We build utility drones in small series and sell them to regional carriers and clinics, who move goods between depots without good roads.
They ask for a larger craft: a four-rotor electric delivery drone with an enclosed hold.

1. It carries 50 kg of cargo, as one crate of up to 1,000 x 450 x 400 mm or as loose parcels held by ordinary straps.
2. It hovers for 12 minutes with full cargo, and draws no more than 18.3 kW in doing so.
3. Ready to fly, with batteries and without cargo, it weighs 65 kg.
4. It runs at 67 V nominal. Our depot charger gives 70 A through a plug for a 30 mm panel socket. A recharge takes 1.5 hours at most.
5. With the rotors turning it stays within a landing pad 4.5 m square.
6. Two people make it ready for transport by hand, without tools. It then goes into a trailer 2.0 m wide, 2.5 m long and 1.5 m high inside.
7. It works outdoors from -10 to 40 °C, in strong sun and light rain, and lands on grass and gravel. The cargo stays dry.
8. The operator can look ahead, to both sides and straight down, with a level picture while the craft banks by 30 degrees.
9. It shows a green light on the right and a red one on the left.
10. One stop button, for a 22 mm panel hole, cuts the rotors and leaves radio and flight electronics alive.
11. We expect to sell 120 a year. Parts and labour should stay under 22,000 euros each.

Our own shop machines, cuts, bends and welds metal, forms and prints plastics, and paints. Regular suppliers cast, forge, extrude, stamp, mould plastics and rubber, laminate composites, cut gears, wind coils and assemble circuit boards.

---

**1. What each rotor has to lift**

The target is 65 kg plus 50 kg of cargo. My tally of the layout below comes to about 75 kg, so I size for what it will weigh: 124.5 kg x 9.81 / 4 = 305 N per rotor in hover. For landing knocks on packs and fittings I take 2 g.

**2. Rotors as large as the motor can turn**

- I choose two-blade rotors of 1,360 mm. Ideal hover power is 305^1.5 / sqrt(2 x 1.225 x 1.45 m²) = 2.8 kW each. The blades should need 21.4 N m at 1,770 rpm, or 4.0 kW at the shaft. With 87% for motor and controller, four take 18.3 kW.
- A 1.0 m rotor needs 1.36 times the power, about 25 kW, which breaks the power limit.
- A 1.6 m rotor of the same proportions needs 21.4 x 1.6 / 1.36 = 25 N m, above the motor's rated 22 N m.
- The motor drives the propeller directly. A gearbox would allow a smaller motor, but adds four gear trains to buy and lubricate.
- At the motor's peak of 35 N m, thrust rises with torque to 305 x 35 / 21.4 = 500 N, or 1.64 times hover.
- Two 6004 bearings stand 24 mm apart between centres. I estimate the rotor's tilting moment in cruise at 47 N m, still to be tested; that puts 2.0 kN on each.

The motors stand 2,575 mm apart across and 1,900 mm along. The discs then pass about 200 mm outside the pod in plan, and front and rear discs are 540 mm apart.

**3. Arms that fold with their leads inside**

The motors alone stand wider than the trailer, so the arms must fold or come off. Plug-in arms would mean parting the power leads at every trip. I use a vertical hinge of two short pins, so that the leads pass between them.

- A fluted collar, 75 mm across, closes over the joint. It screws onto an M58 x 1.5 thread, pulls onto a cone and is kept by a leaf spring. Loosened by hand, it slides 96 mm to a stop ring and bares the hinge.
- Peak thrust puts 500 N x 0.913 m = 457 N m on the fold. If the collar took it all, its section at the flutes (69 over 62 mm) would see 41 MPa.
- The arm is a carbon tube, 54 over 50 mm. Just beyond the root's spigot it sees 500 x 737 / 4,096 mm³ = 90 MPa. The same tube in aluminium would add 0.3 kg per arm.
- Each arm folds on a stub that is welded to a 6061 post, which also holds a skid leg and plugs into the deck. Where the post enters the deck (42 over 31 mm) it sees 500 x 1,035 / 5,115 mm³ = 101 MPa.

**4. A deck that resists yaw**

A quadcopter yaws by loading its diagonals unequally, and that twists the frame. Two open side channels have a torsion constant of about 500 mm⁴. Closed by two 1 mm skins into a box 550 x 50 mm, they reach 4 x 27,500² / 1,150 = 2.6 million mm⁴. So the cargo floor is one closed sheet, beaded against buckling and screwed down all round.

The batteries lie inside this box, 4 mm under the floor. A quick-change hatch would cut the skin that does the work. Instead the packs charge in place through the tail; taking them out means undoing 74 floor screws and four tie-down rings.

**5. Getting a metre-long crate in**

A side door would cut into the wall that carries the side shell, nose and tail, and the belly is taken by batteries and camera. So the whole top opens, hinged at the rear, by 70 degrees. Two 70 N gas struts give 140 N x 0.226 m = 32 N m when shut, against about 25 N m of hood weight. Two electric latches hold the front; a rod through a hole in each side releases them with flat batteries. A bright film sticker on the wall's inner face, not drawn in the model yet, shows through each hole and keeps rain out until the rod pierces it; then a new one goes on. The price is that cargo goes over walls up to 1.08 m high. By hand, a 50 kg crate could slip or hurt a back there, so it needs a portable hoist, still to be chosen and priced.

**6. A skin that costs little at 120 a year**

The skin only fairs and covers; the deck carries the load. Hand-laid glass laminate would be stiffer, but every panel costs hours. Injection moulds for panels over 1.6 m long can't be paid off by 120 craft a year. I form the skin from ASA sheet, 1.2 and 1.5 mm thick, and paint it. Forming asks for panels that leave the mould in one direction, so the pod is split into shoulders, sides, nose and tail. The side walls have no vent slots: these would let rain in on the cargo, and bring no air to the packs and boards under the closed floor.

ASA grows more than aluminium: over the 1.65 m hood, 30 K makes 1,650 x 72e-6 x 30 = 3.6 mm. The hood skin therefore lies on 2 mm foam tape.

**7. Power, stop and cooling**

- Two 18-cell packs of 35 Ah hold 2 x 67 x 35 = 4.7 kWh. Late in a flight, at 59.4 V, hover takes 308 A. One 250 A contactor couldn't carry that, so each pack has its own.
- The stop button has a separate contact for each contactor coil. The converters are fed ahead of the contactors, so the electronics stay on.
- Each motor controller loses about 2.5% of 4.6 kW, or 115 W. It is bedded on a finned cover under its motor.
- Motor leads run through rubber grommets, down the post, through the fold and along the tube. Waves of slack let the pod's cover come down for service.

**8. A level picture**

The camera hangs on rubber mounts under the belly. Three direct-drive motors turn it 150 degrees each way in pan, 45 each way in roll, and from 30 up to 90 down in tilt.

**Making**

- Skins, tray and rim: formed ASA, trimmed, and drilled where needed. The centre strip and side walls are laser-cut sheet.
- Rails, channels, bulkheads and ribs: laser-cut and bent 5052. The two deck skins are punched and beaded.
- Cross beams: milled 6061. Posts, stubs, arm roots, collars and motor bells: turned 6061, milled where needed.
- Motor pods: investment-cast A356, which gives 2.2 mm walls and inner webs without a steel die for 480 a year.
- Camera housing and lead guides: printed PA12.
- Bought: arm tubes, blades, stators, magnet rings, bearings, controllers, packs, contactors, struts, latches, gimbal motors and sensors.

**Assembly and service**

1. Rivet channels, rails and battery guides to the lower skin; fit the beams.
2. Fit hinge cheeks, struts and tray, then push in the posts with their skids.
3. Fit boards, contactors and packs; close the floor.
4. Add rim, bulkheads and hood, then nose, tail, walls and side shells.
5. Pin on the arms, fit collars, tubes, pods and motors, then the propellers.
6. Hang the camera.

An arm comes off whole: its hinge pins are threaded for a puller.

**Check against the brief**

The model below still lacks the hoist, the parachute, the end lips, the further camera tilt and the weight saving; all five hold up its release.

- 50 kg cargo: 1.64 times hover thrust by calculation; to be tested in flight.
- Crate: met. Clear room is 503 mm between the tie-down eyes' bases, 472 mm under the hood's tie and 1,247 mm behind the latches. Loose parcels: straps hook into the four tie-down rings, whose hold at 2 g is to be tested.
- 12 minutes: uses 3.7 of 4.7 kWh, or 3.8 at 40 °C; to be tested, also with packs at -10 °C, which give less.
- 18.3 kW: reached at 15 °C with nothing in hand; to be tested. Missed at 40 °C, where thinner air asks for 18.3 x sqrt(1.225 / 1.127) = 19.1 kW; at 65 kg that falls to 19.1 x (115 / 124.5)^1.5 = 17.0 kW.
- 65 kg: missed, at about 75 kg. A weight budget must find 10 kg and the parachute's share, first in the arms, whose parts come four times; if it can't, would the buyer take a heavier craft with less cargo?
- 67 V and the charging socket: met, with 18 cells x 3.7 V = 67 V and a 70 A inlet in a 30.5 mm hole. Recharge: 35 Ah at 35 A per pack is one hour plus the final taper; to be tested.
- Landing pad: met, 3.94 x 3.26 m within 4.5 x 4.5 m.
- Trailer: 1.71 m wide over the folded motors, 1.89 m long and 1.17 m high. The blades swing in by hand; how they stow beside the pod is to be tested. Folding is meant to take no tools; whether hands alone free a tightened collar has to be tried.
- Weather and ground: missed for rain, the rest to be tested. The hood has rubber lips along its sides only, not at front and rear. Rain can get in there, so both ends need lips too. Their shape has to be worked out, as the hood's rear edge swings about 60 mm back over the tail when it opens, and the latches must be tried against the lips' push.
- Lights: met, with green lenses on both right arms and red on both left. Camera travel: enough for looking ahead and straight down, but not shown for the sides. Looking to the low side in a 30-degree bank takes the tilt right to its stop, with nothing left for the give of the rubber mounts. The stop must move further up, and the camera's room for that has to be worked out. Stop button: met by its circuit, one contact for each contactor, in a 22.5 mm hole.
- Cost: not costed; parts and labour must be priced against the 22,000 euros before release. Formed skins, cast pods without a steel die and direct drive serve it.

A weak spot I accept: the batteries are slow to remove.

Still open: hover takes 97% of the motors' rated torque, and that torque is an estimate. The weight saving would bring it to 21.4 x 115 / 124.5 = 19.8 N m, or 90%; the windings' heat at 40 °C has to be measured as well.

A weak spot I don't accept: the craft can't fly on three rotors, so a failed motor would drop 125 kg on people below. It needs a parachute that stops the rotors and fires by itself; its size, its jerk on frame and fittings and its lowest safe height have to be worked out and tested, and below that height the ground under the craft must be kept clear.

design.py (build123d, millimetres) builds the pieces and their assembly, and ends with product, the parts list, where each made piece names the folder of its shop programs. Its other words: bodies: what moves as one, the first standing still; joins: how the copies of a body hold; joints: a tree, each at 0 in the pose drawn; stops: copies that meet at the end of a range; loops: pins that close a linkage; cables: drawn only; order: each copy with the way it comes from, and how far; show: about six seconds of the product at work; bends: pressed aside as the other moves; carries: the load of its use; yearly: how many are made in a year; spec: the ratings, loads, sizes and flows of such a product; drives: what moves each axis; tools: tool points with their payload; balances: it walks, flies, swims or balances. Part 1 of 4:

FILE: design.py
"""Cargo quadcopter with a streamlined pod. The nose points to -Y, the craft's left side to +X."""

from functools import cache
from math import asin, atan, atan2, cos, degrees, hypot, pi, radians, sin, sqrt, tan

from build123d import *


# ---- Pod
SKIN, SHELL_T = 1.5, 1.2
WALL_X, WALL_T = 346, 1.5  # outer face of the flat side walls; they are of the shells' plastic, and grow with them in the sun
SHELL_FLANGE, TOP_FLANGE_Y, HEM_FLANGE_Y = 12, (-585, 655), (-660, 635)  # a side shell is bonded by a flange along its top and one along its hem
CLEAT_LEG, NOSE_CLEAT, TAIL_CLEAT = 15, (672, 60), (972, 110)  # angles that lap a wall and the nose or the tail: height and length
WAIST_Z, SILL_Z, HOOD_GAP = 826, 626, 2  # the crease round the nose; the ledge that the pod stands on
HOOD_X, BROW_X, HOOD_END = 349, 323, 690
STRIP = [(-961, WAIST_Z), (-400, 1204), (HOOD_END, 1075)]  # the centre strip's corners (y, z); it is flat across
STRIP_R, SEAM_W, LEDGE_X, GLUE = 950, 6, 120, 0.1  # each shoulder has a sunk ledge under the strip
# Lines along the hood, as corners (y, value, half length of the blend)
SEAM_X = [(-961, 127, 0), (-530, 188, 150), (700, 188, 0)]
BROW_Z = [(-985, 783, 0), (-745, 873, 90), (-300, 1104, 70), (700, 1049, 0)]
LIP_Z = [(-985, 778, 0), (-640, 902, 90), (-310, 1085, 70), (700, 1042, 0)]
# Lines along a side shell
CREASE_X = [(-900, 418, 0), (50, 420, 350), (900, 387, 0)]
CREASE_Z = [(-900, 792, 0), (25, 861, 300), (900, 916, 0)]
CHINE_X = [(-900, 438, 0), (104, 475, 150), (900, 411, 0)]
CHINE_Z = [(-900, 773, 0), (104, 843, 150), (900, 843, 0)]
HEM_Z = [(-900, 612, 0), (-498, 612, 45), (-220, 533, 45), (120, 533, 45), (487, 619, 45), (900, 644, 0)]
FOOT_Z = [(-900, 806, 0), (-640, 884, 80), (-310, 1012, 70), (900, 1020, 0)]
BULGE = [(-900, 4, 0), (-330, 32, 200), (900, 4, 0)]
# Corners of a side shell's facets
CHINE_FRONT, CHINE_REAR, STERN_TIP, EDGE_R = (451, -537, 798), (418, 812, 843), (411, 830, 825), 6
CREASE_FRONT, CREASE_REAR, SHELL_TIP = (418, -561, 817), (393, 736, 906), (345, -858, 819)
HEM_FRONT, HEM_REAR, FOOT_REAR = (360, -675, 622), (352, 656, 635), (352, 672, 1022)
CHEEK = [(356, -695, 630), (376, -708, 765), (352, -830, 816)]
SLIT_Y, SLIT_TAPER = (-630, 366), -500  # the black slit's ends, and where it leaves the brow for its tip
# Half plans of the nose and the tail, by height
NOSE_ROWS = {
    616: [(82, -850), (92, -849), (102, -848), (172, -838), (235, -811), (303, -746), (351, -660)],
    690: [(98, -885), (146, -870), (187, -849), (222, -826), (264, -796), (315, -742), (354, -670)],
    760: [(114, -924), (197, -897), (268, -855), (286, -822), (308, -786), (334, -740), (360, -684)],
    836: [(131, -967), (252, -926), (354, -859), (362, -825), (370, -785), (378, -740), (386, -700)],
}
TAIL_ROWS = {616: [(70, 840), (180, 824), (281, 762), (351, 650)], 930: [(70, 960), (180, 955), (280, 943), (354, 925)]}
TAIL_SLOPE = [(-10, 19), (64, -128), (290, -275)]  # the hood's last section, moved back and down
WINDOW_Z, WINDOW_H, WINDOW_W = 700, 110, (136, 74)  # its middle, its height along the facet, its width below and above

# ---- Chassis
RIM_X, RIM_Y, RIM_CORNER, RIM_BOW = 304, 834, 188, 960  # the rim's centre line
RIM_Z, RIM_W = 580, 40
DECK_Z, BEAM_H, PLATE_T, BELLY_GAP = 560, 50, 1, 30
RIM_H = RIM_Z - (DECK_Z - BELLY_GAP - SKIN)
UPSTAND, UPSTAND_H = 16, 14
POST_X, POST_Y, POST_D = 305, 625, 56
CORNERS = [(-1, -1), (1, -1), (-1, 1), (1, 1)]  # front right, front left, rear right, rear left
POST_HOLE_D = 50  # in the tray
SEAM_STRIP_H, SEAM_STRIP_T = 16, 1  # it laps tray and rim from inside
DRAIN_D, TRAY_DRAINS = 5, [(0, -800), (0, 800), (-280, 0), (280, 0)]

# ---- Frame
# Rails, beams and two beaded skins make a closed box. Full yaw (208 N more or less on each rotor) shears the skins by 14.4 N/mm; the fasteners at the corners also take a share of the arms' moments
BEAM_W, BEAM_WAIST, BEAM_FLANGE, BEAM_WEB, WAIST_R, EYE_STEP = 60, 30, 3, 2.5, 4, (4, 10)  # the step in each eye's top clears the rim
BEAM_RIBS, RIB_W, POCKET_R, SEAT_CHAMFER, BEAM_THREAD = (-222, -88, 88, 222), 10, 6, 0.8, 12
BEAM_FACE = POST_Y + BEAM_W / 2  # the bulkheads are screwed to it
BEAM_INNER, EYE_FACE = BEAM_FACE - BEAM_WAIST, BEAM_FACE - BEAM_W
FLOOR_Z, MID_Z = DECK_Z + BEAM_H, DECK_Z + BEAM_H / 2
RAIL_T, CHANNEL_T, CHANNEL_FLANGE, CHANNEL_HOLE, TAB_H, TAB_PITCH = 2, 1, 24, 15, 40, 22
RAIL_X, CROSS_Y = POST_X - BEAM_W / 2, 335
LAP_W, LAP_START, LAP_FLANGE = 46, 550, 6.5  # both flanges of a rail widen and lap the beam; steel rivets pass the swept arm's moment into them
LAP_RIVETS, WEB_SCREW_Y = [(14 + 8 * k, BEAM_INNER + 8 + 13 * (k % 2)) for k in range(4)], EYE_FACE + 9
RAIL_PITCH, BEAM_PITCH, BEAM_LINE, RING_Y, FLOOR_HOLE = 50, 44, BEAM_INNER + 12, 275, 5.3
RAIL_ROW, BEAM_ROW = [RAIL_PITCH * (k + 0.5) for k in range(-12, 12)], [BEAM_PITCH * (k + 0.5) for k in range(-5, 5)]
CROSS_RIVETS, CROSS_NUTS, SPINE_ROW, DECK_X = (-220, -110, 0, 110, 220), (-160, 0, 160), (-240, -80, 80, 240), RAIL_X - 2 * RAIL_T
BEAD_W, BEAD_H, BEAD_PITCH, BEAD_X, BEAD_Y = 12, 3, 80, (14, 247), (364, 621)  # beads run from spine to rail, and from cross member to beam
PACK, PACK_X, PACK_Y, PACK_LUG = (200, 600, 46), 132, 8, 9  # width, length, height; its middle; its screws beyond each end
PACK_LEDGE, PACK_GRIP = (30, 22, 20), (100, 50, 22)
GUIDE_L, GUIDE_LEG, GUIDE_HOLE, GUIDE_RIVETS = 260, 16, 10, (-120, 120)
RIVET_D, RIVET_HOLE, SKIN_RIVET_D, SKIN_RIVET_HOLE = 3, 3.1, 4, 4.1
CLINCH_HOLE, STANDOFF_D = {3: 4.2, 4: 5.4, 5: 6.4, 6: 8.7}, {3: 4.2, 4: 7.1}
CLEAR, PITCH = {3: 3.4, 4: 4.5, 5: 5.5, 6: 6.6, 8: 9}, {3: 0.5, 4: 0.7, 5: 0.8, 6: 1, 8: 1.25}
GROMMET_D, GROMMET_BORE = 24, 19
TRAY_SCREWS = [(x, y) for x in (-218, 218) for y in (-595, 40, 595)]
RANGER_Y, RANGER_D = -720, 24
BULKHEAD_T, BULKHEAD_FLANGE, BULKHEAD_FOOT = 1, 20, 700
FRONT_TOP, REAR_TOP = (890, 950), (990, 980)  # a bulkhead's height at its sides and between them
BULKHEAD_WINDOW = (15, 240, 300)  # from the middle: its inner edge, and its outer edge below and above

# ---- Hood fittings
WASHER_T = 1.6
RIB_T, RIB_START, RIB_DEEP = 2.5, -690, [(-700, 15, 0), (100, 22, 100), (440, 39, 60), (700, 32, 0)]
RIB_X = RAIL_X - WASHER_T - RIB_T / 2
RIB_DROP, RIB_TABS, RIB_TAB, TAPE = 7, (-640, -420, -160, 90, 340, 560), (50, 22), (48, 16, 2)  # bent tabs carry the hood's skin on foam tape, which lets it grow in the sun
HINGE_Y, HINGE_Z, HOOD_OPEN, NECK_R, NECK_W = 684, 1005, 70, 54, 24  # each rib ends in a gooseneck that swings round the tail's edge
CHEEK_T, CHEEK_SCREWS, CHEEK_KNEE = 2, (548, 582), 925  # a flat cheek carries each hinge down to the rail
STRUT_LOW, STRUT_HIGH, STRUT_EYE = (290, 590), (456, 1040), 10
TIE_D, TIE_WALL, TIES = 12, 1, [(-630, 955), (100, 1092)]  # the front tie is the latches' striker
LATCH_X, LATCH_W, LATCH_PIVOT, LATCH_OPEN, LATCH_SCREWS = 200, 20, 20, 60, [(x, -38) for x in (-18, 18)]
SHELF_Z, SHELF_W, SHELF_L, SHELF_SCREWS, GNSS_X, GNSS_Y = 870, 300, 105, (-120, 0, 120), 105, -712
LATCH_SET = 2  # slots let a latch be set up or down by so much
RELEASE_AT, RELEASE_D = (-598, 907), 4  # with flat packs, a rod through this hole in each slit presses the latch's hand release; a film sticker inside the wall, not drawn, keeps rain out

# ---- Electronics
BOARD_T, BOARD_Z = 1.6, DECK_Z - PLATE_T + 8
POWER_BOARD, POWER_Y, POWER_T = (230, 120), -530, 3
POWER_SCREWS = [(x, y) for x in (-105, 0, 105) for y in (-52, 52)]
MOTOR_SOCKET, PACK_SOCKET, PLUG_L = (16, 8, 26, 34, 16), (22, 12, 30, 46, 22), 14  # pitch and diameter of the poles; length, width and height
MOTOR_SOCKET_Y, PACK_SOCKET_X = (-22, 22), 60
CONTACTOR_X, CONTACTOR_Y, CONTACTOR_SCREWS = 145, -402, (-28, 28)
CONTROL_BOARD, CONTROL_Y = (180, 80), 455
CONTROL_SCREWS = [(x, y) for x in (-85, 0, 85) for y in (-14, 14)]
PLUG_PITCH, PLUG_ROW = 18, 32
FRONT_PLUGS = ["coil right", "latch right", "antenna right", "rangefinder", "gimbal", "nose camera", "antenna left", "latch left", "coil left"]
REAR_PLUGS = ["supply right", "motor 1", "motor 3", "stop", "flight A", "flight B", "motor 4", "motor 2", "supply left"]
CONVERTER_X, CONVERTER_Y, CONVERTER_SCREWS = 190, 440, (-42, 42)
RADIO_X, RADIO_Y, AVIONICS_Y = 80, 730, 580  # the radios lie in the plastic tail, outside the metal deck
BELLY_HOLES, COIL_HOLES = [(-90, 385), (90, 385)], [(-CONTACTOR_X, -465), (CONTACTOR_X, -465)]
TAIL_HOLES = [(-RADIO_X, AVIONICS_Y), (RADIO_X, AVIONICS_Y)]
SIGNAL_HOLE_Y, CHARGE_HOLE_X, LEAD_SPREAD = 520, 176, 80  # where the arms' signal leads and the charging leads leave the rear bay; a pack's two leads, from its middle
LEAD_X = (PACK_X - LEAD_SPREAD, PACK_X + LEAD_SPREAD)

# ---- Arms: lengths from the post's axis
ARM_Z, ARM_L, ARM_SWEEP = 465, 1035, 18.3
POST_FOOT, POST_SHOULDER, POST_NECK, POST_SEAT, POST_BORE, POST_PORT = 430, 527, 46, 42, 31, 30
POST_SCREWS = (MID_Z - 6, MID_Z + 6)  # at mid height, where the post doesn't pry the eye
SOCKET_RELIEF, RELIEF_Z = 43, (445, 445, 487, 491)  # the skid bears on a land at each end of its socket
STUB_D, STUB_ROOM, LEAD_BORE = 52, 40, 25
THREAD_D, THREAD_PITCH, THREAD_L, RELIEF_W = 58, 1.5, 11, 3  # M58 x 1.5
LAND_D, LAND_PLAY, FOLD_AT, FORK_DEEP, TONGUE_DEEP = 62, 0.06, 122, 40, 31
FORK_GAP, EAR_PLAY, PIN_D, PIN_L, PIN_THREAD = 40, 0.2, 16, 17, 10  # without the collar's help, peak thrust would press the pins into their ears with 100 MPa
FOLD_RANGE = 2 * degrees(atan(FORK_DEEP / (LAND_D / 2)))
COLLAR_AT, COLLAR_D, FLUTES, FLUTE_DEEP = (76, 178), 75, 12, 3
COLLAR_SEAT, CONE_L = 66, 4  # the collar is drawn onto a cone, which takes up its play
PAWL_T, PAWL_W, PAWL_TIP, PAWL_SEAT, PAWL_SCREWS, PAWL_FREE = 0.8, 12, 4, 25, (46, 54), 3  # its knee is bent 3 degrees further than it sits
PAWL = [(PAWL_SEAT, 41), (PAWL_SEAT, 61), (41, 79), (COLLAR_D / 2 - FLUTE_DEEP - 0.35, 108), (39, 116)]  # under the arm's axis, and along it; the collar lifts it by its flared tip
TUBE_D, TUBE_BORE, TUBE_AT = 54, 50, COLLAR_AT[1]
THREAD_AT = (TUBE_AT - THREAD_L, TUBE_AT)
SPIGOT_L, BOND = 120, 0.2
RING_AT, RING_L, RING_D = 274, 14, 59
COLLAR_TRAVEL = RING_AT - COLLAR_AT[1]

# ---- Skids
SKID_D, SKID_WALL, SKID_R, SKID_TOP, SKID_KNEE, SKID_SCREW_Z = 35, 1.5, 80, 510, 420, 497
SKID_X, SKID_END, SKID_STEP, SKID_RISE = 423, 689, (294, 210), (397, 113)
SKID_SLOT, SKID_SLOT_Z, LEAD_WINDOW, LINER_T = 14, ARM_Z - 8, (10, 26), 1.5  # each leg is slotted from its top, so that a skid pulls out past the leads

# ---- Motor pods: heights from the floor, lengths from the rotor's axis
POD_TOP, POD_KNEE, POD_FOOT, POD_R, POD_BACK, POD_WALL, POD_ROOF = 517, 432, 397, 73, 132, 2.2, 2.5
POD_PLAN = [(POD_FOOT, POD_R, POD_BACK, 48), (POD_KNEE, POD_R, POD_BACK, 50), (POD_TOP, POD_R, POD_R, 70)]  # height, nose radius, length behind, corner radius
GROOVE_Z, GROOVE_PITCH, GROOVE_W, GROOVE_DEEP, GROOVE_ENDS = 419, 24, 3, 1, (-92, -92, -80, -56)
POD_PAD, POD_PAD_T, POD_BOSS, POD_FILLET, POD_RIBS, TUBE_END, TUBE_SCREW_AT = 74, 6, 8, 1, ((-88, -83), (-48, -36)), -32, -42
POD_WEB_T, POD_WEB_DEEP = 2, (28, 8)  # on each side of the motor's square pad a web runs from wall to wall and takes the rotor's moments off the roof; its depth behind and at the nose
COVER_T, COVER_R, COVER_SCREWS, COVER_DRAINS = 2, 1.5, [(x, s * y) for x, y in ((47, 47), (-113, 54)) for s in (-1, 1)], [(-122, 0), (63, 0)]
FINS, FIN_T, FIN_H, FIN_PITCH, FIN_INSET = 10, 1.5, 10, 9, 22
ESC, ESC_X, ESC_SCREWS = (110, 76, 24), -12, [(x, y) for x in (-45, 45) for y in (-3 * FIN_PITCH, 3 * FIN_PITCH)]
ESC_SOCKET_H, ESC_SOCKETS = 8, {"plus": (16, 8, 12), "minus": (28, -8, 10), "signal": (-2, 0, 8), "lamp": (46, 0, 6), "U": (26, -28, 8), "V": (12, -28, 8), "W": (-2, -28, 8)}  # x, y, diameter
LAMP_D, LAMP_AT, LENS_D, LENS_RISE, LAMP_BOARD_D, LAMP_SCREWS = 62, (58, 78), 56, 8, 46, (-17, 17)
PHASE_R, PHASE_ANGLES, PHASE_HOLE, PHASE_Z = 57, (76, 90, 104), 8, POD_TOP - POD_WEB_DEEP[0] - 6  # the motor's leads pass under a web

# ---- Motors: heights from the pod's top
BEARING_BORE, BEARING_D, BEARING_W, BEARING_Z = 20, 42, 12, (-2, 22)  # 6004, sealed, with C3 clearance, as both rings are pressed
JOURNAL_D, BEARING_SEAT = BEARING_BORE + 0.01, BEARING_D - 0.02  # m5 and N7; the outer rings are set with retaining compound, as their seat grows when it is hot
PILOT_D, MOTOR_PCD, CARRIER_FLOOR = 52, 68, 9
PILOT_DEEP = 0.2 - BEARING_Z[0]  # the pod's recess clears the pilot's end, so that the carrier seats on its flange alone
STATOR_D, STATOR_BORE, STATOR_Z, SLOTS, POLES, AIR_GAP = 130, 96, (7, 35), 36, 42, 0.7
BELL_D, BELL_BORE, BELL_Z, BELL_TOP, CROWN_T = 146, 142, (4, 44), 48, 2
VANES, VANE_T, VANE_Z, FAN_R, FAN_CORNER = 8, 3, 40.5, (27, 69.5), 5.5  # the crown's underside is a fan: it draws air in under the skirt, and up through the windings and the carrier
OUTLET_Z, OUTLET_R = (41, 45), 67  # the air leaves by the groove under the crown's edge
FLANGE_D, FLANGE_T, HUB_PCD = 49, 6, 36
HUB_W, HUB_T, HUB_BLOCK, HUB_PLATE_T, PIVOT_R, BLADE_ROOT = 40, 10, 56, 6, 50, 12
SHIM_D, SHIM_T = 35, 1.5  # wide washers take the blade's flapping moment
SLEEVE_D, HUB_EYE = 13, 10  # each blade swings on a steel sleeve, which its screw clamps tight between hub and plate
HUB_TOP = BELL_TOP + HUB_T + BLADE_ROOT + 2 * SHIM_T
ROTOR_R, BLADE_PITCH, BLADE_ANGLES = 680, 610, (91, 145, 145, 91)
BLADE = [(64, 30, 10), (76, 34, 10), (120, 68, 11), (200, 106, 10), (300, 108, 8), (450, 86, 6), (600, 60, 4), (660, 44, 3), (ROTOR_R, 24, 2)]  # radius, chord, thickness

# ---- Camera
CAMERA_Z, CAMERA_W, CAMERA_WALL = 272, 128, 2
GIMBAL_X, GIMBAL_Y = 19, 5  # the roll and tilt axes pass close by the centre of mass of what they turn
CAMERA_Y, CAMERA_H, FRONT_T = (-25, 32, 147), (124, 106), 3  # front, step and back; height before and behind the step
BARREL_D, BARREL_NECK, BARREL_L, BARREL_SPIGOT, GLASS_D = 96, 86, 71, 86, 72
CAMERA_SCREWS = [(x, z) for x in (-56, 56) for z in (-54, 54)]
CAMERA_PANELS, PANEL_DEEP = [((95, 137), (-22, 17)), ((66, 89), (-37, -32)), ((68, 78), (-48, -44))], 0.8  # the sunk cover and two flaps on its right side: y and z
CAMERA_KNOB, KNOB_D, KNOB_L, LENS_RINGS = (-52, -11), 16, 7, (46, 28)
ZOOM_SCREWS = [(x, z) for x in (-20, 20) for z in (-20, 20)]
GIMBAL_D, GIMBAL_L, GIMBAL_FLANGE, GIMBAL_FLANGE_T, GIMBAL_PCD = 60, 26, 76, 3, (36, 68)
YOKE_T, YOKE_W, YOKE_WALL, YOKE_CORNER, YOKE_R, YOKE_END, YOKE_HOLE, KEY_HOLE, ROLL_Y = 15, 40, 1.5, 2, 45, 24, 12, 6.5, 168
BOBBIN_H, BOBBIN_X, GIMBAL_PLATE_T = 15, 50, 3
BOBBINS = [(x, GIMBAL_Y + y) for x in (-BOBBIN_X, BOBBIN_X) for y in (-BOBBIN_X, BOBBIN_X)]
BELLY_Z = DECK_Z - BELLY_GAP - SKIN
PAN_Z = BELLY_Z - BOBBIN_H - GIMBAL_PLATE_T
GIMBAL_LEAD_Y = GIMBAL_Y + 85


def along(line, y):
    """The value at y of a line of straight runs whose corners are blended by parabolas."""
    slopes = [(b[1] - a[1]) / (b[0] - a[0]) for a, b in zip(line, line[1:])]
    value = line[0][1] + slopes[0] * (y - line[0][0])
    for (corner, _, half), before, after in zip(line[1:], slopes, slopes[1:]):
        past = y - corner
        value += (after - before) * (past if past > half else max(past + half, 0) ** 2 / (4 * half))
    return value


def steps(start, end, count):
    return [start + (end - start) * k / count for k in range(count + 1)]


def bowed(a, b, bulge, count=4, span=(0, 1)):
    """Points of a parabola from a to b whose middle stands off the chord by the vector bulge."""
    return [Vector(a) + (Vector(b) - Vector(a)) * t + Vector(bulge) * 4 * t * (1 - t) for t in steps(*span, count)]


def lofted(rows, spans, close, wall, axis, out):
    """A solid through rows of points that lie across axis, less a wall. Each span of points is one edge, and close(row) gives
    the corners that shut a row. out says roughly which way the skin faces."""
    wires, axis = [], Vector(axis)
    for i, row in enumerate(rows):
        points = []
        for j, p in enumerate(row):
            run = rows[min(i + 1, len(rows) - 1)][j] - rows[max(i - 1, 0)][j]
            a, b = (run.cross(q).normalized() for q in (row[max(j, 1)] - row[max(j, 1) - 1], row[min(j + 1, len(row) - 1)] - row[min(j + 1, len(row) - 1) - 1]))
            middle = run.cross(row[-1] - row[0])
            shift = (a + b) * (-wall / (1 + a.dot(b))) * (1 if middle.dot(Vector(out)) > 0 else -1)
            points.append(p + shift - run * (shift.dot(axis) / run.dot(axis)))
        edges, first = [], 0
        for count in spans:
            some, first = points[first : first + count + 1], first + count
            edges.append(Edge.make_spline(some, parameters=steps(0, 1, count)) if count > 1 else Edge.make_line(*some))
        corners = [points[-1], *close(points), points[0]]
        wires.append(Wire(edges + [Edge.make_line(a, b) for a, b in zip(corners, corners[1:])]))
    return Solid.make_loft(wires)


def block(x, y, z):
    return Solid.make_box(x[1] - x[0], y[1] - y[0], z[1] - z[0], Plane((x[0], y[0], z[0])))


def outside(a, b, c, way, wall):
    """All that lies beyond the facet through a, b and c, on the side that way points to; the facet is set in by wall."""
    a, normal = Vector(a), (Vector(b) - Vector(a)).cross(Vector(c) - Vector(a)).normalized()
    normal *= 1 if normal.dot(Vector(way)) > 0 else -1
    return Solid.make_cylinder(2500, 2500, Plane(a - normal * wall, z_dir=normal))


def rounded_path(corners, radius):
    """For each inner corner: where its arc starts, its middle and where it ends, each with the heading there."""
    for a, b, c in zip(corners, corners[1:], corners[2:]):
        into, out = (b - a).normalized(), (c - b).normalized()
        half = radians(into.get_angle(out)) / 2
        run = radius * tan(half)
        yield (b - into * run, into), (b + (out - into) * (radius * tan(half / 2) / cos(half) / 2), (into + out).normalized()), (b + out * run, out)


def blended(body, radius, *points):
    """Rounds the edges that lie nearest to points."""
    return body.fillet(radius, [min(body.edges(), key=lambda edge: edge.distance_to(point)) for point in points])


(ARC_FRONT, RISE), (ARC_TOP, _), (ARC_REAR, FALL) = next(rounded_path([Vector(0, *corner) for corner in STRIP], STRIP_R))
ARC_CENTRE = ARC_FRONT + Vector(0, RISE.Z, -RISE.Y) * STRIP_R


def strip_z(y, under=0.0):
    """The height of the centre strip's top, or of a surface that lies under it."""
    for end, way, side in ((ARC_FRONT, RISE, -1), (ARC_REAR, FALL, 1)):
        if (y - end.Y) * side > 0:
            return end.Z + ((y - end.Y) * way.Z - under) / way.Y
    return ARC_CENTRE.Z + sqrt((STRIP_R - under) ** 2 - (y - ARC_CENTRE.Y) ** 2)


def make_centre_strip():
    top = [Vector(0, *STRIP[0]), ARC_FRONT, ARC_TOP, ARC_REAR, Vector(0, *STRIP[2])]
    normals = [(p - ARC_CENTRE).normalized() for p in (ARC_FRONT, *top[1:4], ARC_REAR)]
    with BuildPart() as strip:
        with BuildSketch(Plane.YZ):
            with BuildLine():
                skins = [[((p - n * depth).Y, (p - n * depth).Z) for p, n in zip(top, normals)] for depth in (0, SKIN)]
                for points in skins:
                    Line(*points[:2])
                    ThreePointArc(*points[1:4])
                    Line(*points[3:])
                for end in (0, -1):
                    Line(skins[0][end], skins[1][end])
            make_face()
        extrude(amount=BROW_X, both=True)
        with BuildSketch():
            with BuildLine():
                sides = [Spline([(s * along(SEAM_X, y), y) for y in steps(STRIP[0][0] - 10, HOOD_END + 10, 32)]) for s in (-1, 1)]
                for end in (0, 1):
                    Line(sides[0] @ end, sides[1] @ end)
            make_face()
        extrude(amount=2 * WAIST_Z, mode=Mode.INTERSECT)
    return strip.part


def shoulder_row(y):
    """The left shoulder's section at y, outward: ledge, seam, dome, lip."""
    x, z, sunk, brow, lip = along(SEAM_X, y), strip_z(y), strip_z(y, SKIN + GLUE), along(BROW_Z, y), along(LIP_Z, y)
    dome = bowed((x + SEAM_W, y, z), (BROW_X, y, brow), (0, 0, 2 + (z - brow) / 6))
    edge = Vector(2 * HOOD_X - BROW_X, y, 2 * lip - brow)
    return [Vector(LEDGE_X - 30, y, sunk), Vector(x + 0.5, y, sunk), *dome, edge]


@cache
def shoulder_body(wall):
    rows = [shoulder_row(y) for y in steps(-985, HOOD_END + 30, 42)]
    close = lambda row: [Vector(p.X, p.Y, 700) for p in (row[-1], row[0])]
    return lofted(rows, [1, 1, 4, 1], close, wall, (0, 1, 0), (0, 0, 1))


def make_left_shoulder():
    with BuildPart() as shoulder:
        add(shoulder_body(0))
        add(block((LEDGE_X, HOOD_X), (-1000, HOOD_END), (WAIST_Z, 1300)), mode=Mode.INTERSECT)
        add(shoulder_body(SKIN), mode=Mode.SUBTRACT)
    return shoulder.part


def make_right_shoulder():
    with BuildPart() as shoulder:
        add(mirror(make_left_shoulder(), Plane.YZ, mode=Mode.PRIVATE))
    return shoulder.part


@cache
def side_body(wall):
    """The left side's bulge: a lofted haunch, and a faceted wedge that runs along it."""
    haunch_rows, wedge_rows = [], []
    for y in steps(-900, 900, 45):
        crease, chine = Vector(along(CREASE_X, y), y, along(CREASE_Z, y)), Vector(along(CHINE_X, y), y, along(CHINE_Z, y))
        foot, hem, bulge = Vector(WALL_X, y, along(FOOT_Z, y)), Vector(WALL_X, y, along(HEM_Z, y) + SHELL_FLANGE), along(BULGE, y)
        haunch_rows.append(bowed(crease, foot, (bulge * 0.35, 0, bulge * 0.5), 5, (-0.1, 1.15)))
        wedge_rows.append([chine + (hem - chine) * 1.15, chine, chine + (crease - chine) * ((chine.X - WALL_X + 10) / (chine.X - crease.X))])
    inboard = lambda row: [Vector(315, p.Y, p.Z) for p in (row[-1], row[0])]
    cut = lambda a, b, c, way: outside(a, b, c, way, wall)
    back_to_wall = lambda a, b, way, flare: cut(a, b, Vector(WALL_X, a[1], a[2]) + Vector(way) * flare * (a[0] - WALL_X), way)
    between = lambda a, b: (Vector(a) + Vector(b)) / 2
    out, ahead, aft = (1, 0, 0), (0, -1, 0), (0, 1, 0)

    wedge = lofted(wedge_rows, [1, 1], inboard, wall, (0, 1, 0), out)
    wedge -= cut(CHINE_FRONT, CREASE_FRONT, HEM_FRONT, ahead)
    wedge -= back_to_wall(HEM_REAR, STERN_TIP, aft, 0.6)
    wedge -= back_to_wall(CREASE_REAR, CHINE_REAR, aft, 0.4)
    wedge = wedge.fillet(EDGE_R - wall, [edge for edge in wedge.edges() if edge.bounding_box().max.X > CREASE_REAR[0]])

    haunch = lofted(haunch_rows, [5], lambda row: [inboard(row)[0], Vector(315, row[0].Y, 560), Vector(row[0].X, row[0].Y, 560)], wall, (0, 1, 0), (1, 0, 1))
    haunch -= cut(CREASE_FRONT, SHELL_TIP, CHEEK[0], out)
    haunch -= back_to_wall(CREASE_REAR, FOOT_REAR, aft, 0.4)
    haunch = blended(haunch, EDGE_R - wall, between(CREASE_FRONT, SHELL_TIP), between(CREASE_REAR, FOOT_REAR))
    haunch -= cut((WALL_X, HEM_FRONT[1], 616 + SHELL_FLANGE), (WALL_X, 600, 700), (440, 0, 850), out)  # its underside lies within the wedge
    haunch -= cut((WALL_X, 520, 640), (WALL_X, 800, 870), (440, 700, 830), aft)
    haunch -= back_to_wall(CHEEK[0], CHEEK[1], ahead, 1.2) & back_to_wall(CHEEK[1], CHEEK[2], (0, -1, -1), 0.9)  # the cheek's scoop
    return haunch + wedge


def shell_flanges(wall):
    """The two flanges, less a wall. Each runs on a little under the bulge; its free edges are feathered 1 in 2, so that the bond doesn't peel."""
    def edge_at(line, ends, low, high, down):
        inset = 2 * (SHELL_T - down) + wall * sqrt(5)
        sides = [curve(lambda y: along(line, y) + rise, *(ends[0] + inset, ends[1] - inset)[::way]) for rise, way in ((low + inset, 1), (high - inset, -1))]
        return Plane.YZ.offset(WALL_X + GLUE + SHELL_T - down) * closed(*sides).outer_wire()
    flanges = ((FOOT_Z, TOP_FLANGE_Y, -10, SHELL_FLANGE), (HEM_Z, HEM_FLANGE_Y, 0, SHELL_FLANGE + 16))
    return [Solid.make_loft([edge_at(*flange, down) for down in (wall, 9)], ruled=True) for flange in flanges]


def make_left_shell():
    with BuildPart() as shell:
        add(side_body(0))
        add(shell_flanges(0))
        add(block((WALL_X + GLUE, 500), (-950, 950), (450, 1100)), mode=Mode.INTERSECT)
        add(side_body(SHELL_T), mode=Mode.SUBTRACT)
    return shell.part


def make_right_shell():
    with BuildPart() as shell:
        add(mirror(make_left_shell(), Plane.YZ, mode=Mode.PRIVATE))
    return shell.part


@cache
def nose_body(wall):
    rows = []
    for z, half in NOSE_ROWS.items():
        right = [Vector(x, y, z) for x, y in half]
        for k in (0, 1, 2):  # the prow's ridges are straight
            low, high = (Vector(*NOSE_ROWS[level][k], level) for level in (min(NOSE_ROWS), max(NOSE_ROWS)))
            right[k] = low + (high - low) * ((z - low.Z) / (high.Z - low.Z))
        rows.append([Vector(-p.X, p.Y, z) for p in right[::-1]] + right)
    close = lambda row: [Vector(p.X, -630, p.Z) for p in (row[-1], row[0])]
    return lofted(rows, [4, 2, 1, 2, 4], close, wall, (0, 0, 1), (0, -1, 0))


NOSE_LOW, NOSE_HIGH = (Vector(0, NOSE_ROWS[z][0][1], z) for z in (min(NOSE_ROWS), max(NOSE_ROWS)))
PROW = Plane(NOSE_LOW + (NOSE_HIGH - NOSE_LOW) * ((WINDOW_Z - NOSE_LOW.Z) / (NOSE_HIGH - NOSE_LOW).Z), x_dir=(1, 0, 0), z_dir=Vector(1, 0, 0).cross(NOSE_HIGH - NOSE_LOW))
EYE_D = 30  # the forward camera looks through this hole
INNER_X = WALL_X - WALL_T


def make_nose():
    with BuildPart() as nose:
        add(nose_body(0))
        add(block((GLUE - INNER_X, INNER_X - GLUE), (-1000, -640), (SILL_Z, WAIST_Z - HOOD_GAP)), mode=Mode.INTERSECT)
        add(nose_body(SKIN), mode=Mode.SUBTRACT)
        with BuildSketch(PROW):
            Circle(EYE_D / 2)
        extrude(amount=10, both=True, mode=Mode.SUBTRACT)
    return nose.part


TAIL_Y = HOOD_END + HOOD_GAP


@cache
def tail_body(wall):
    under = [[Vector(-x, y, z) for x, y in half[::-1]] + [Vector(x, y, z) for x, y in half] for z, half in TAIL_ROWS.items()]
    under = [[a + (b - a) * share for a, b in zip(*under)] for share in (0, 1, 1.8)]
    body = lofted(under, [3, 1, 3], lambda row: [Vector(p.X * 1.05, 630, p.Z) for p in (row[-1], row[0])], wall, (0, 0, 1), (0, 1, 0))
    crown, lip = strip_z(HOOD_END) - 8, along(LIP_Z, HOOD_END) - 7
    rows = [[Vector(x, TAIL_Y + y, crown - (crown - lip) * (x / WALL_X) ** 2 + z) for y, z in TAIL_SLOPE] for x in steps(-380, 380, 8)]
    body &= lofted(rows, [1, 1], lambda row: [Vector(p.X, p.Y, 600) for p in (row[-1], row[0])], wall, (1, 0, 0), (0, 0, 1))
    body = blended(body, 2 * EDGE_R - wall, (-250, 900, 836), (0, 930, 840), (250, 900, 836))
    return body + (rim_body(wall - SKIN - BOND) & block((-400, 400), (660, 900), (SILL_Z - 6, 700)))  # a skirt that laps the rim's upstand


STERN_LOW, STERN_HIGH = (Vector(0, half[0][1], z) for z, half in TAIL_ROWS.items())
STERN = Plane(STERN_LOW + (STERN_HIGH - STERN_LOW) * 0.4, x_dir=(-1, 0, 0), z_dir=Vector(-1, 0, 0).cross(STERN_HIGH - STERN_LOW))
SWITCH_X, INLET_X = -42, 42
STERN_HOLES = [(0, 22.5), (SWITCH_X, 22.5), (INLET_X, 30.5)]  # stop button, main switch and charging inlet: 22 and 30 mm panel holes, IEC 60947-5-1


def make_tail():
    with BuildPart() as tail:
        add(tail_body(0))
        add(block((GLUE - INNER_X, INNER_X - GLUE), (TAIL_Y, 1000), (SILL_Z, 1200)), mode=Mode.INTERSECT)
        add(tail_body(SKIN), mode=Mode.SUBTRACT)
        with BuildSketch(STERN):
            for x, d in STERN_HOLES:
                with Locations((x, 0)):
                    Circle(d / 2)
        extrude(amount=10, both=True, mode=Mode.SUBTRACT)
    return tail.part


def rim_line(out=0.0, z=RIM_Z):
    """The rim's centre line in plan, moved outward by out: straight sides, round corners, bowed ends."""
    cx = RIM_X - RIM_CORNER
    turn = asin(cx / (RIM_BOW - RIM_CORNER))
    cy = RIM_Y - RIM_BOW + (RIM_BOW - RIM_CORNER) * cos(turn)
    corner = lambda sx, sy, a: Vector(sx * (cx + (RIM_CORNER + out) * sin(a)), sy * (cy + (RIM_CORNER + out) * cos(a)), z)
    edges = []
    for s in (1, -1):
        edges.append(Edge.make_line(corner(s, -s, pi / 2), corner(s, s, pi / 2)))
        edges.append(Edge.make_three_point_arc(*(corner(s, s, a) for a in (pi / 2, pi / 4, turn))))
        edges.append(Edge.make_three_point_arc(corner(s, s, turn), (0, s * (RIM_Y + out), z), corner(-s, s, turn)))
        edges.append(Edge.make_three_point_arc(*(corner(-s, s, a) for a in (turn, pi / 4, pi / 2))))
    return Wire(edges)


def ringed(profile):
    """A solid with the rim's plan. profile: runs of points (outward, z) from its bottom to its top, each run one edge."""
    core = -30
    edges = [[Vector(RIM_X + out, 0, z) for out, z in run] for run in profile]
    corners = [edges[-1][-1], Vector(RIM_X + core, 0, edges[-1][-1].Z), Vector(RIM_X + core, 0, edges[0][0].Z), edges[0][0]]
    section = Face(Wire([Edge.make_spline(run) if len(run) > 2 else Edge.make_line(*run) for run in edges] + [Edge.make_line(a, b) for a, b in zip(corners, corners[1:])]))
    line = rim_line()
    ring = Solid.sweep(section.translate(Vector(0, line.position_at(0).Y, 0)), line, is_frenet=False)
    return (ring + Solid.extrude(Face(rim_line(core + 10, corners[2].Z)), (0, 0, corners[1].Z - corners[2].Z))).clean()


def oval(wall, start, end):
    """Points of the rim's section between two angles from its widest line; it leans in by 2 degrees for the tool."""
    return [((RIM_W - wall) * cos(a) - tan(radians(2)) * RIM_H * abs(sin(a)) * cos(a), RIM_Z + (RIM_H - wall) * sin(a)) for a in map(radians, steps(start, end, 10))]


@cache
def tray_body(wall):
    curve = oval(wall, -90, 0)
    return ringed([curve, [curve[-1], (curve[-1][0] + 0.3, RIM_Z + 8)]])


RIM_TURN, COVE_R = 60, 8  # the oval ends in a cove and an upstand, which the nose and the tail stand round
COVE = [(UPSTAND + COVE_R * (1 + cos(a)), SILL_Z + 5 + COVE_R * sin(a), a) for a in map(radians, (217, 201, 185))]


@cache
def rim_body(wall):
    curve, lean = oval(wall, 0, RIM_TURN), tan(radians(5))
    cove = [(out + wall * cos(a), z + wall * sin(a)) for out, z, a in COVE]
    top = (cove[-1][0] - lean * (UPSTAND_H + 8), cove[-1][1] + UPSTAND_H + 8)
    return ringed([[(curve[0][0] + 0.3, RIM_Z - 8), curve[0]], curve, [curve[-1], *cove], [cove[-1], top]])


def make_chassis_rim():
    # The rim's upper half; it parts from the tray at the widest line
    with BuildPart() as rim:
        add(rim_body(0))
        add(block((-400, 400), (-900, 900), (RIM_Z + GLUE, SILL_Z + UPSTAND_H)), mode=Mode.INTERSECT)
        add(rim_body(SKIN), mode=Mode.SUBTRACT)
    return rim.part


SEAM_STRIP_OUT = oval(SKIN + GLUE, 0, degrees(asin(SEAM_STRIP_H / 2 / (RIM_H - SKIN))))[-1][0]


def make_seam_strip():
    # The rear one
    with BuildPart() as strip:
        with BuildSketch():
            add(Face(rim_line(SEAM_STRIP_OUT, 0)))
            add(Face(rim_line(SEAM_STRIP_OUT - SEAM_STRIP_T, 0)), mode=Mode.SUBTRACT)
        extrude(amount=SEAM_STRIP_H / 2, both=True)
        split(bisect_by=Plane.XZ.offset(-HOOD_GAP), keep=Keep.BOTTOM)
    return strip.part


# ---- Features that many pieces use
UP, DOWN = Vector(0, 0, 1), Vector(0, 0, -1)
FLOOR_UP = (Align.CENTER, Align.CENTER, Align.MIN)


def holes(d, points, way, depth):
    add([Solid.make_cylinder(d / 2, depth, Plane(p, z_dir=way)) for p in points], mode=Mode.SUBTRACT)


def tapped(d, points, way, depth):
    """Blind threads, drilled three pitches deeper."""
    holes(d, points, way, depth)
    holes(round(d - PITCH[d], 1), points, way, depth + 3 * PITCH[d])


def circle_of(d, count=4, start=45):
    return [(d / 2 * cos(a), d / 2 * sin(a)) for a in (radians(start + 360 * k / count) for k in range(count))]


def at_z(points, z):
    return [(x, y, z) for x, y in points]


def outline(points, radius=0.0):
    face = Face(Wire.make_polygon([(x, y, 0) for x, y in points]))
    face = face if face.normal_at().Z > 0 else -face
    return face.fillet_2d(radius, face.vertices()) if radius else face


def window(x, y, radius):
    return outline([(x[0], y[0]), (x[1], y[0]), (x[1], y[1]), (x[0], y[1])], radius)


def bent(points, t, radius=None):
    """The section of a sheet that lies left of a line through points. Its bends have an inside radius of t, unless one is given."""
    line, radius = [Vector(p) for p in points], radius or t
    left = [UP.cross(b - a).normalized() for a, b in zip(line, line[1:])]
    back = [p + (a + b) * (t / (1 + a.dot(b))) for p, a, b in zip(line, left[:1] + left, left + left[-1:])]
    face = outline([(p.X, p.Y) for p in line + back[::-1]])
    for p, q, a, b in zip(line[1:], back[1:], left, left[1:]):
        for corner, r in zip((p, q) if a.cross(b).Z > 0 else (q, p), (radius + t, radius)):
            face = face.fillet_2d(r, face.vertices().sort_by_distance(corner)[:1])
    return face


def revolved(outer, inner=()):
    """Revolves a profile of (diameter, z) points about Z; both lists run upward."""
    inner = inner or [(0, outer[0][1]), (0, outer[-1][1])]
    with BuildSketch(Plane.XZ) as section:
        add(outline([(d / 2, z) for d, z in [*outer, *inner[::-1]]]))
    revolve(section.sketch, Axis.Z)


def shaft(d, z0, z1, lead=0.5):
    """A diameter between two heights, with a lead-in at each end; negative for a bore."""
    return [(d - 2 * lead, z0), (d, z0 + abs(lead)), (d, z1 - abs(lead)), (d - 2 * lead, z1)]


# ---- Chassis and frame
def make_chassis_tray():
    with BuildPart() as tray:
        add(tray_body(0))
        add(block((-400, 400), (-900, 900), (500, RIM_Z - GLUE)), mode=Mode.INTERSECT)
        add(tray_body(SKIN), mode=Mode.SUBTRACT)
        for d, points in TRAY_HOLES:
            holes(d, at_z(points, BELLY_Z - 1), UP, 30)
    return tray.part


TRAY_HOLES = [(POST_HOLE_D, [(sx * POST_X, sy * POST_Y) for sx, sy in CORNERS]), (CLEAR[4], TRAY_SCREWS + BOBBINS), (RANGER_D, [(0, RANGER_Y)]), (8, [(GIMBAL_X, GIMBAL_LEAD_Y)]), (DRAIN_D, TRAY_DRAINS)]
BEAM_POCKETS = [((a + RIB_W / 2, b - RIB_W / 2), BEAM_FLANGE) for a, b in zip(BEAM_RIBS, BEAM_RIBS[1:])]  # its ends, and the flange that it leaves
BEAM_POCKETS += [(sorted((s * (BEAM_RIBS[-1] + RIB_W / 2), s * DECK_X)), LAP_FLANGE) for s in (-1, 1)]
TAB_Z = (MID_Z - TAB_PITCH / 2, MID_Z + TAB_PITCH / 2)
RAIL_LINE, CROSS_LINE = RAIL_X - CHANNEL_HOLE, CROSS_Y + CHANNEL_HOLE
LAP_SEATS = [sorted((s * (RAIL_X - LAP_W - 1), s * DECK_X)) for s in (-1, 1)]
LAP_HOLES = [(s * (RAIL_X - x), y) for s in (-1, 1) for x, y in LAP_RIVETS]
BEAM_HOLES, BEAM_HALF = [(x, BEAM_LINE) for x in BEAM_ROW], POST_X + BEAM_W / 2


def make_cross_beam():
    # The rear beam, from post to post
    with BuildPart() as beam:
        with BuildSketch(Plane.XY.offset(DECK_Z)):
            with Locations((0, POST_Y)):
                SlotCenterToCenter(2 * POST_X, BEAM_W)
            add(window((-RAIL_X, RAIL_X), (0, BEAM_INNER), WAIST_R), mode=Mode.SUBTRACT)
        extrude(amount=BEAM_H)
        with BuildSketch(Plane.XZ.offset(-BEAM_INNER)):
            add([window(x, (DECK_Z + flange, FLOOR_Z - flange), POCKET_R) for x, flange in BEAM_POCKETS])
        extrude(amount=BEAM_WEB - BEAM_WAIST, mode=Mode.SUBTRACT)
        add([block(x, (0, BEAM_FACE), z) for x in LAP_SEATS for z in ((DECK_Z, DECK_Z + RAIL_T), (FLOOR_Z - RAIL_T, FLOOR_Z))], mode=Mode.SUBTRACT)
        holes(POST_SEAT, [(x, POST_Y, DECK_Z) for x in (-POST_X, POST_X)], UP, BEAM_H)
        chamfer([e for e in beam.edges().filter_by(GeomType.CIRCLE) if abs(e.radius - POST_SEAT / 2) < 0.01 and abs(e.center().Z - DECK_Z) < 0.01], SEAT_CHAMFER)
        for s in (-1, 1):
            add(block(sorted((s * (BEAM_HALF - EYE_STEP[0]), s * (BEAM_HALF + 1))), (EYE_FACE, BEAM_FACE), (FLOOR_Z - EYE_STEP[1], FLOOR_Z)), mode=Mode.SUBTRACT)
            holes(CLEAR[6], [(s * POST_X, EYE_FACE, z) for z in POST_SCREWS], (0, 1, 0), BEAM_W / 2)
            holes(GROMMET_D, [(s * CHARGE_HOLE_X, BEAM_FACE, MID_Z)], (0, -1, 0), BEAM_WEB)
            tapped(6, [(s * RAIL_X, WEB_SCREW_Y, z) for z in TAB_Z], (s, 0, 0), BEAM_THREAD)
        tapped(5, [(x, BEAM_FACE, MID_Z) for x in BEAM_RIBS], (0, -1, 0), BEAM_THREAD)
        holes(SKIN_RIVET_HOLE, at_z(LAP_HOLES, DECK_Z), UP, BEAM_H)
        holes(SKIN_RIVET_HOLE, at_z(BEAM_HOLES, DECK_Z), UP, BEAM_FLANGE)
        holes(CLINCH_HOLE[5], at_z(BEAM_HOLES, FLOOR_Z), DOWN, BEAM_FLANGE)
    return beam.part


def channel(t, half, rivets, rivet_hole, nuts):
    """A channel along Y: its web's outside is X = 0, and its flanges point to +X. nuts: (y, thread)."""
    with BuildSketch(Plane.XZ) as section:
        add(bent([(CHANNEL_FLANGE, FLOOR_Z), (0, FLOOR_Z), (0, DECK_Z), (CHANNEL_FLANGE, DECK_Z)], t))
    extrude(section.sketch, half, both=True)
    holes(rivet_hole, [(CHANNEL_HOLE, y, DECK_Z) for y in rivets], UP, t)
    for y, thread in nuts:
        holes(CLINCH_HOLE[thread], [(CHANNEL_HOLE, y, FLOOR_Z)], DOWN, t)


def end_tabs(half):
    with BuildSketch(Plane.XY.offset(MID_Z)) as tabs:
        add(bent([(CHANNEL_FLANGE, half), (0, half), (0, -half), (CHANNEL_FLANGE, -half)], CHANNEL_T))
    extrude(tabs.sketch, TAB_H / 2, both=True)
    holes(RIVET_HOLE, [(CHANNEL_HOLE, -half, z) for z in TAB_Z], (0, 1, 0), 2 * half)


RAIL_GROMMETS = [POWER_Y + y for y in MOTOR_SOCKET_Y] + [SIGNAL_HOLE_Y]
RAIL_NUTS, DECK_END = [y for y in RAIL_ROW if abs(y) != RING_Y], BEAM_FACE - 0.5
GUSSET = [(2 * RAIL_T + 1, LAP_START), (CHANNEL_FLANGE, LAP_START), (LAP_W, BEAM_INNER - 10), (LAP_W, DECK_END), (2 * RAIL_T + 1, DECK_END)]
CROSS_GROMMETS = [s * x for s in (-1, 1) for x in LEAD_X]
CROSS_HALF, PIVOT_HOLE = RAIL_X - RAIL_T, 6.3


def side_rail(end):
    # end: 1 for the right rail, -1 for the left, which is turned end for end
    with BuildPart() as rail:
        with BuildSketch(Plane.XY.offset(DECK_Z), Plane.XY.offset(FLOOR_Z - RAIL_T)):
            add([outline([(x, s * y) for x, y in GUSSET]) for s in (-1, 1)])
        extrude(amount=RAIL_T)
        channel(RAIL_T, BEAM_INNER - WAIST_R - 0.5, RAIL_ROW, SKIN_RIVET_HOLE, [(y, 5 if y in RAIL_NUTS else 6) for y in RAIL_ROW])
        holes(SKIN_RIVET_HOLE, [(x, s * y, DECK_Z) for s in (-1, 1) for x, y in LAP_RIVETS], UP, BEAM_H)
        holes(CLEAR[6], [(0, s * WEB_SCREW_Y, z) for s in (-1, 1) for z in TAB_Z], (1, 0, 0), RAIL_T)
        holes(RIVET_HOLE, [(0, s * CROSS_LINE, z) for s in (-1, 1) for z in TAB_Z], (1, 0, 0), RAIL_T)
        for d, points in ((GROMMET_D, [(y, MID_Z) for y in RAIL_GROMMETS]), (CLEAR[5], [(y, MID_Z) for y in CHEEK_SCREWS]), (PIVOT_HOLE, [STRUT_LOW])):
            holes(d, [(0, end * y, z) for y, z in points], (1, 0, 0), RAIL_T)
    return rail.part


def make_right_rail():
    return side_rail(1)


def make_left_rail():
    return side_rail(-1)


def make_cross_member():
    with BuildPart() as member:
        channel(CHANNEL_T, CROSS_HALF - CHANNEL_FLANGE, CROSS_RIVETS, RIVET_HOLE, [(y, 5) for y in CROSS_NUTS])
        end_tabs(CROSS_HALF)
        holes(RIVET_HOLE, [(0, 0, z) for z in TAB_Z], (1, 0, 0), CHANNEL_T)
        holes(GROMMET_D, [(0, y, MID_Z) for y in CROSS_GROMMETS], (1, 0, 0), CHANNEL_T)
    return member.part


def make_spine():
    with BuildPart() as spine:
        channel(CHANNEL_T, CROSS_Y - 4, SPINE_ROW, RIVET_HOLE, [(y, 5) for y in SPINE_ROW])
        end_tabs(CROSS_Y)
    return spine.part


def make_battery_guide():
    with BuildPart() as guide:
        with BuildSketch(Plane.XZ):
            add(bent([(0, GUIDE_LEG), (0, 0), (GUIDE_LEG, 0)], PLATE_T))
        extrude(amount=GUIDE_L / 2, both=True)
        holes(RIVET_HOLE, [(GUIDE_HOLE, y, 0) for y in GUIDE_RIVETS], UP, PLATE_T)
    return guide.part


GUIDES = [(s * PACK_X + side * (PACK[0] / 2 + 0.5), side) for s in (-1, 1) for side in (-1, 1)]  # the upright's place, and the way the foot points
RAIL_RIVET_PLACES = [(s * RAIL_LINE, y) for s in (-1, 1) for y in RAIL_ROW]
MEMBER_RIVET_PLACES = [(x, s * CROSS_LINE) for s in (-1, 1) for x in CROSS_RIVETS] + [(0, y) for y in SPINE_ROW]
GUIDE_RIVET_PLACES = [(x + side * GUIDE_HOLE, side * y) for x, side in GUIDES for y in GUIDE_RIVETS]
BEAM_PLACES, LAP_PLACES = ([(x, s * y) for s in (-1, 1) for x, y in points] for points in (BEAM_HOLES, LAP_HOLES))
FLOOR_NUTS = [(s * RAIL_LINE, y, FLOOR_Z - RAIL_T) for s in (-1, 1) for y in RAIL_NUTS] + at_z(BEAM_PLACES, FLOOR_Z - BEAM_FLANGE)
FLOOR_NUTS += at_z([(x, s * CROSS_LINE) for s in (-1, 1) for x in CROSS_NUTS] + [(0, y) for y in SPINE_ROW], FLOOR_Z - CHANNEL_T)

FLOOR_SCREWS = [(x, y) for x, y, _ in FLOOR_NUTS]
RINGS = [(sx * RAIL_LINE, sy * RING_Y) for sx in (-1, 1) for sy in (-1, 1)]
PACK_SCREWS = [(s * PACK_X, PACK_Y + end * (PACK[1] / 2 + PACK_LUG)) for s in (-1, 1) for end in (-1, 1)]
UNIT_SCREWS = [(s * CONTACTOR_X, CONTACTOR_Y + y) for s in (-1, 1) for y in CONTACTOR_SCREWS] + [(s * CONVERTER_X + x, CONVERTER_Y) for s in (-1, 1) for x in CONVERTER_SCREWS]
POWER_POSTS, CONTROL_POSTS = [(x, POWER_Y + y) for x, y in POWER_SCREWS], [(x, CONTROL_Y + y) for x, y in CONTROL_SCREWS]
BEADS = [[(s * x, BEAD_PITCH * k) for x in BEAD_X] for s in (-1, 1) for k in range(-3, 4)] + [[(BEAD_PITCH * (k + 0.5), s * y) for y in BEAD_Y] for s in (-1, 1) for k in range(-3, 3)]  # the ends of each one's top
DECK_GROMMETS = BELLY_HOLES + COIL_HOLES + TAIL_HOLES
PLATE_HOLES = [(RIVET_HOLE, MEMBER_RIVET_PLACES + GUIDE_RIVET_PLACES), (SKIN_RIVET_HOLE, RAIL_RIVET_PLACES + BEAM_PLACES + LAP_PLACES), (STANDOFF_D[3], POWER_POSTS + CONTROL_POSTS), (CLINCH_HOLE[4], UNIT_SCREWS),
               (CLINCH_HOLE[5], PACK_SCREWS), (STANDOFF_D[4], TRAY_SCREWS + BOBBINS), (GROMMET_D, DECK_GROMMETS)]
HATCH_HOLES, HATCH_NOTCH = [(FLOOR_HOLE, FLOOR_SCREWS), (CLEAR[6], RINGS)], (42, 28)  # its corners clear the laps' rivets


def skin(half_width, points_by_size, way):
    """A skin of the deck; its beads stand out along way."""
    add(block((-half_width, half_width), (-DECK_END, DECK_END), (0, PLATE_T)))
    for side, mode in ((1, Mode.ADD), (-1, Mode.SUBTRACT)):
        with BuildSketch(Plane.XY.offset(PLATE_T / 2 * (1 + side * way.Z))) as roots:
            for a, b in ([Vector(end) for end in bead] for bead in BEADS):
                with Locations((a + b) / 2):
                    SlotOverall((b - a).length + 2 * BEAD_H, BEAD_W + 2 * BEAD_H, rotation=90 * (a.X == b.X))
        extrude(roots.sketch, BEAD_H, way, taper=45, mode=mode)
    for d, points in points_by_size:
        holes(d, at_z(points, 0), UP, PLATE_T)


def make_lower_plate():
    with BuildPart() as plate:
        skin(RAIL_X, PLATE_HOLES, DOWN)
    return plate.part


def make_battery_hatch():
    # The whole cargo floor in one closed sheet, 4 clear of the packs. They are charged in place, so it comes off only in the workshop
    with BuildPart() as hatch:
        skin(DECK_X, HATCH_HOLES, UP)
        with Locations(*[(sx * DECK_X, sy * DECK_END) for sx, sy in CORNERS]):
            Box(2 * HATCH_NOTCH[0], 2 * HATCH_NOTCH[1], 4 * PLATE_T, mode=Mode.SUBTRACT)
    return hatch.part


# ---- The pod's walls
def wall_rivets(top):
    return steps(BULKHEAD_FOOT + 15, top[0] - 45, 2)


WALL_RIVET_Y = BEAM_FACE + BULKHEAD_T - BULKHEAD_FLANGE + 7
LATCH_BOLTS = [(s * LATCH_X + x, TIES[0][1] + z) for s in (-1, 1) for x, z in LATCH_SCREWS]
SHELF_BOLTS = [(x, SHELF_Z + 15) for x in SHELF_SCREWS]


def bulkhead(top, shoulder, window_top, screws, slots):
    """As it stands at the rear, its flanges toward the hold."""
    flat, back = INNER_X - 2 * BULKHEAD_T, BEAM_FACE + BULKHEAD_T
    half = [(RAIL_X, DECK_Z + 10), (RAIL_X, SILL_Z + 30), (flat - 3, BULKHEAD_FOOT - 10), (flat - 3, BULKHEAD_FOOT), (flat, BULKHEAD_FOOT), (flat, top[0]), (flat - 10, top[0]), (shoulder, top[1])]
    inner, below, above = BULKHEAD_WINDOW
    opening = [(inner, FLOOR_Z + 35), (below, FLOOR_Z + 35), (above, BULKHEAD_FOOT + 15), (above, top[0] - 110), (below, window_top), (inner, window_top)]
    with BuildPart() as part:
        with BuildSketch(Plane.XZ.offset(-back)):
            add(outline(half + [(-x, z) for x, z in half[::-1]]))
        extrude(amount=BULKHEAD_T)
        with BuildSketch(Plane.XY.offset(BULKHEAD_FOOT)):
            add(bent([(INNER_X, back - BULKHEAD_FLANGE), (INNER_X, back), (-INNER_X, back), (-INNER_X, back - BULKHEAD_FLANGE)], BULKHEAD_T))
        extrude(amount=top[0] - BULKHEAD_FOOT)
        with BuildSketch(Plane.XZ.offset(-back)):
            add([outline([(s * x, z) for x, z in opening], 25) for s in (-1, 1)] + list(slots))
            add([window((a + 12, b - 12), (DECK_Z, FLOOR_Z - 5), 6) for a, b in zip(BEAM_RIBS, BEAM_RIBS[1:])])
        extrude(amount=BULKHEAD_T, mode=Mode.SUBTRACT)
        holes(CLEAR[5], [(x, BEAM_FACE, MID_Z) for x in BEAM_RIBS], (0, 1, 0), BULKHEAD_T)
        if screws:
            holes(CLEAR[4], [(x, BEAM_FACE, z) for x, z in screws], (0, 1, 0), BULKHEAD_T)
        holes(RIVET_HOLE, [(-INNER_X, WALL_RIVET_Y, z) for z in wall_rivets(top)], (1, 0, 0), 2 * INNER_X)
    return part.part


def make_front_bulkhead():
    r = CLEAR[4] / 2
    return bulkhead(FRONT_TOP, 230, SHELF_Z - 10, SHELF_BOLTS, [window((x - r, x + r), (z - r - LATCH_SET, z + r + LATCH_SET), 2) for x, z in LATCH_BOLTS])


def make_rear_bulkhead():
    """Two slots steady the hinge cheeks."""
    return bulkhead(REAR_TOP, 305, REAR_TOP[1] - 30, [], [window(sorted((s * (RAIL_X - 0.3), s * (RAIL_X + CHEEK_T + 0.3))), (CHEEK_KNEE, REAR_TOP[0] + 10), 1) for s in (-1, 1)])


def curve(height, start, end):
    """A spline along Y in a sketch on Plane.YZ."""
    return Edge.make_spline([(y, height(y), 0) for y in steps(start, end, max(round(abs(end - start) / 30), 3))])


def closed(*runs):
    """A face from curves and points in turn, with straight lines between them."""
    ends = [(run @ 0, run @ 1) if isinstance(run, Edge) else (Vector(run), Vector(run)) for run in runs]
    lines = [Edge.make_line(a[1], b[0]) for a, b in zip(ends, ends[1:] + ends[:1]) if (a[1] - b[0]).length > 1e-4]
    face = Face(Wire([run for run in runs if isinstance(run, Edge)] + lines))
    return face if face.normal_at().Z > 0 else -face


def wall_top(y):
    return along(LIP_Z, y) - 3.5


WALL_STERN = [(620, SILL_Z + 4), (660, SILL_Z), (678, SILL_Z), (856, 840), (850, 851), (757, 909), (TAIL_Y, wall_top(TAIL_Y))]  # it covers the tail's edge
WALL_WINDOWS = [[(-590, 665), (-220, 665), (-220, 965), (-320, 960), (-590, 850)], [(-185, 665), (185, 665), (185, 970), (-185, 970)], [(220, 665), (590, 665), (590, 970), (220, 970)],
                [(-400, 635), (-215, 580), (115, 580), (350, 635)], [(665, 680), (815, 822), (735, 890), (665, 975)]]


def make_side_wall():
    """It closes a side shell, and carries it, the nose and the tail."""
    rim = Face(make_left_shell().faces().filter_by(Plane.YZ).sort_by(SortBy.AREA)[-1].outer_wire())
    rim = Plane.YZ.offset(WALL_X + GLUE).to_local_coords(rim)
    with BuildPart() as wall:
        with BuildSketch(Plane.YZ):
            add(rim if rim.normal_at().Z > 0 else -rim)
            add(closed((-830, WAIST_Z - 5), (TAIL_Y, WAIST_Z), curve(wall_top, TAIL_Y, -830)))
            add(outline(WALL_STERN))
            add([outline(points, 12) for points in WALL_WINDOWS], mode=Mode.SUBTRACT)
            with Locations(RELEASE_AT):
                Circle(RELEASE_D / 2, mode=Mode.SUBTRACT)
            with Locations(*[(s * WALL_RIVET_Y, z) for s, top in ((-1, FRONT_TOP), (1, REAR_TOP)) for z in wall_rivets(top)]):
                Circle(RIVET_HOLE / 2, mode=Mode.SUBTRACT)
        extrude(amount=WALL_T)
    return wall.part
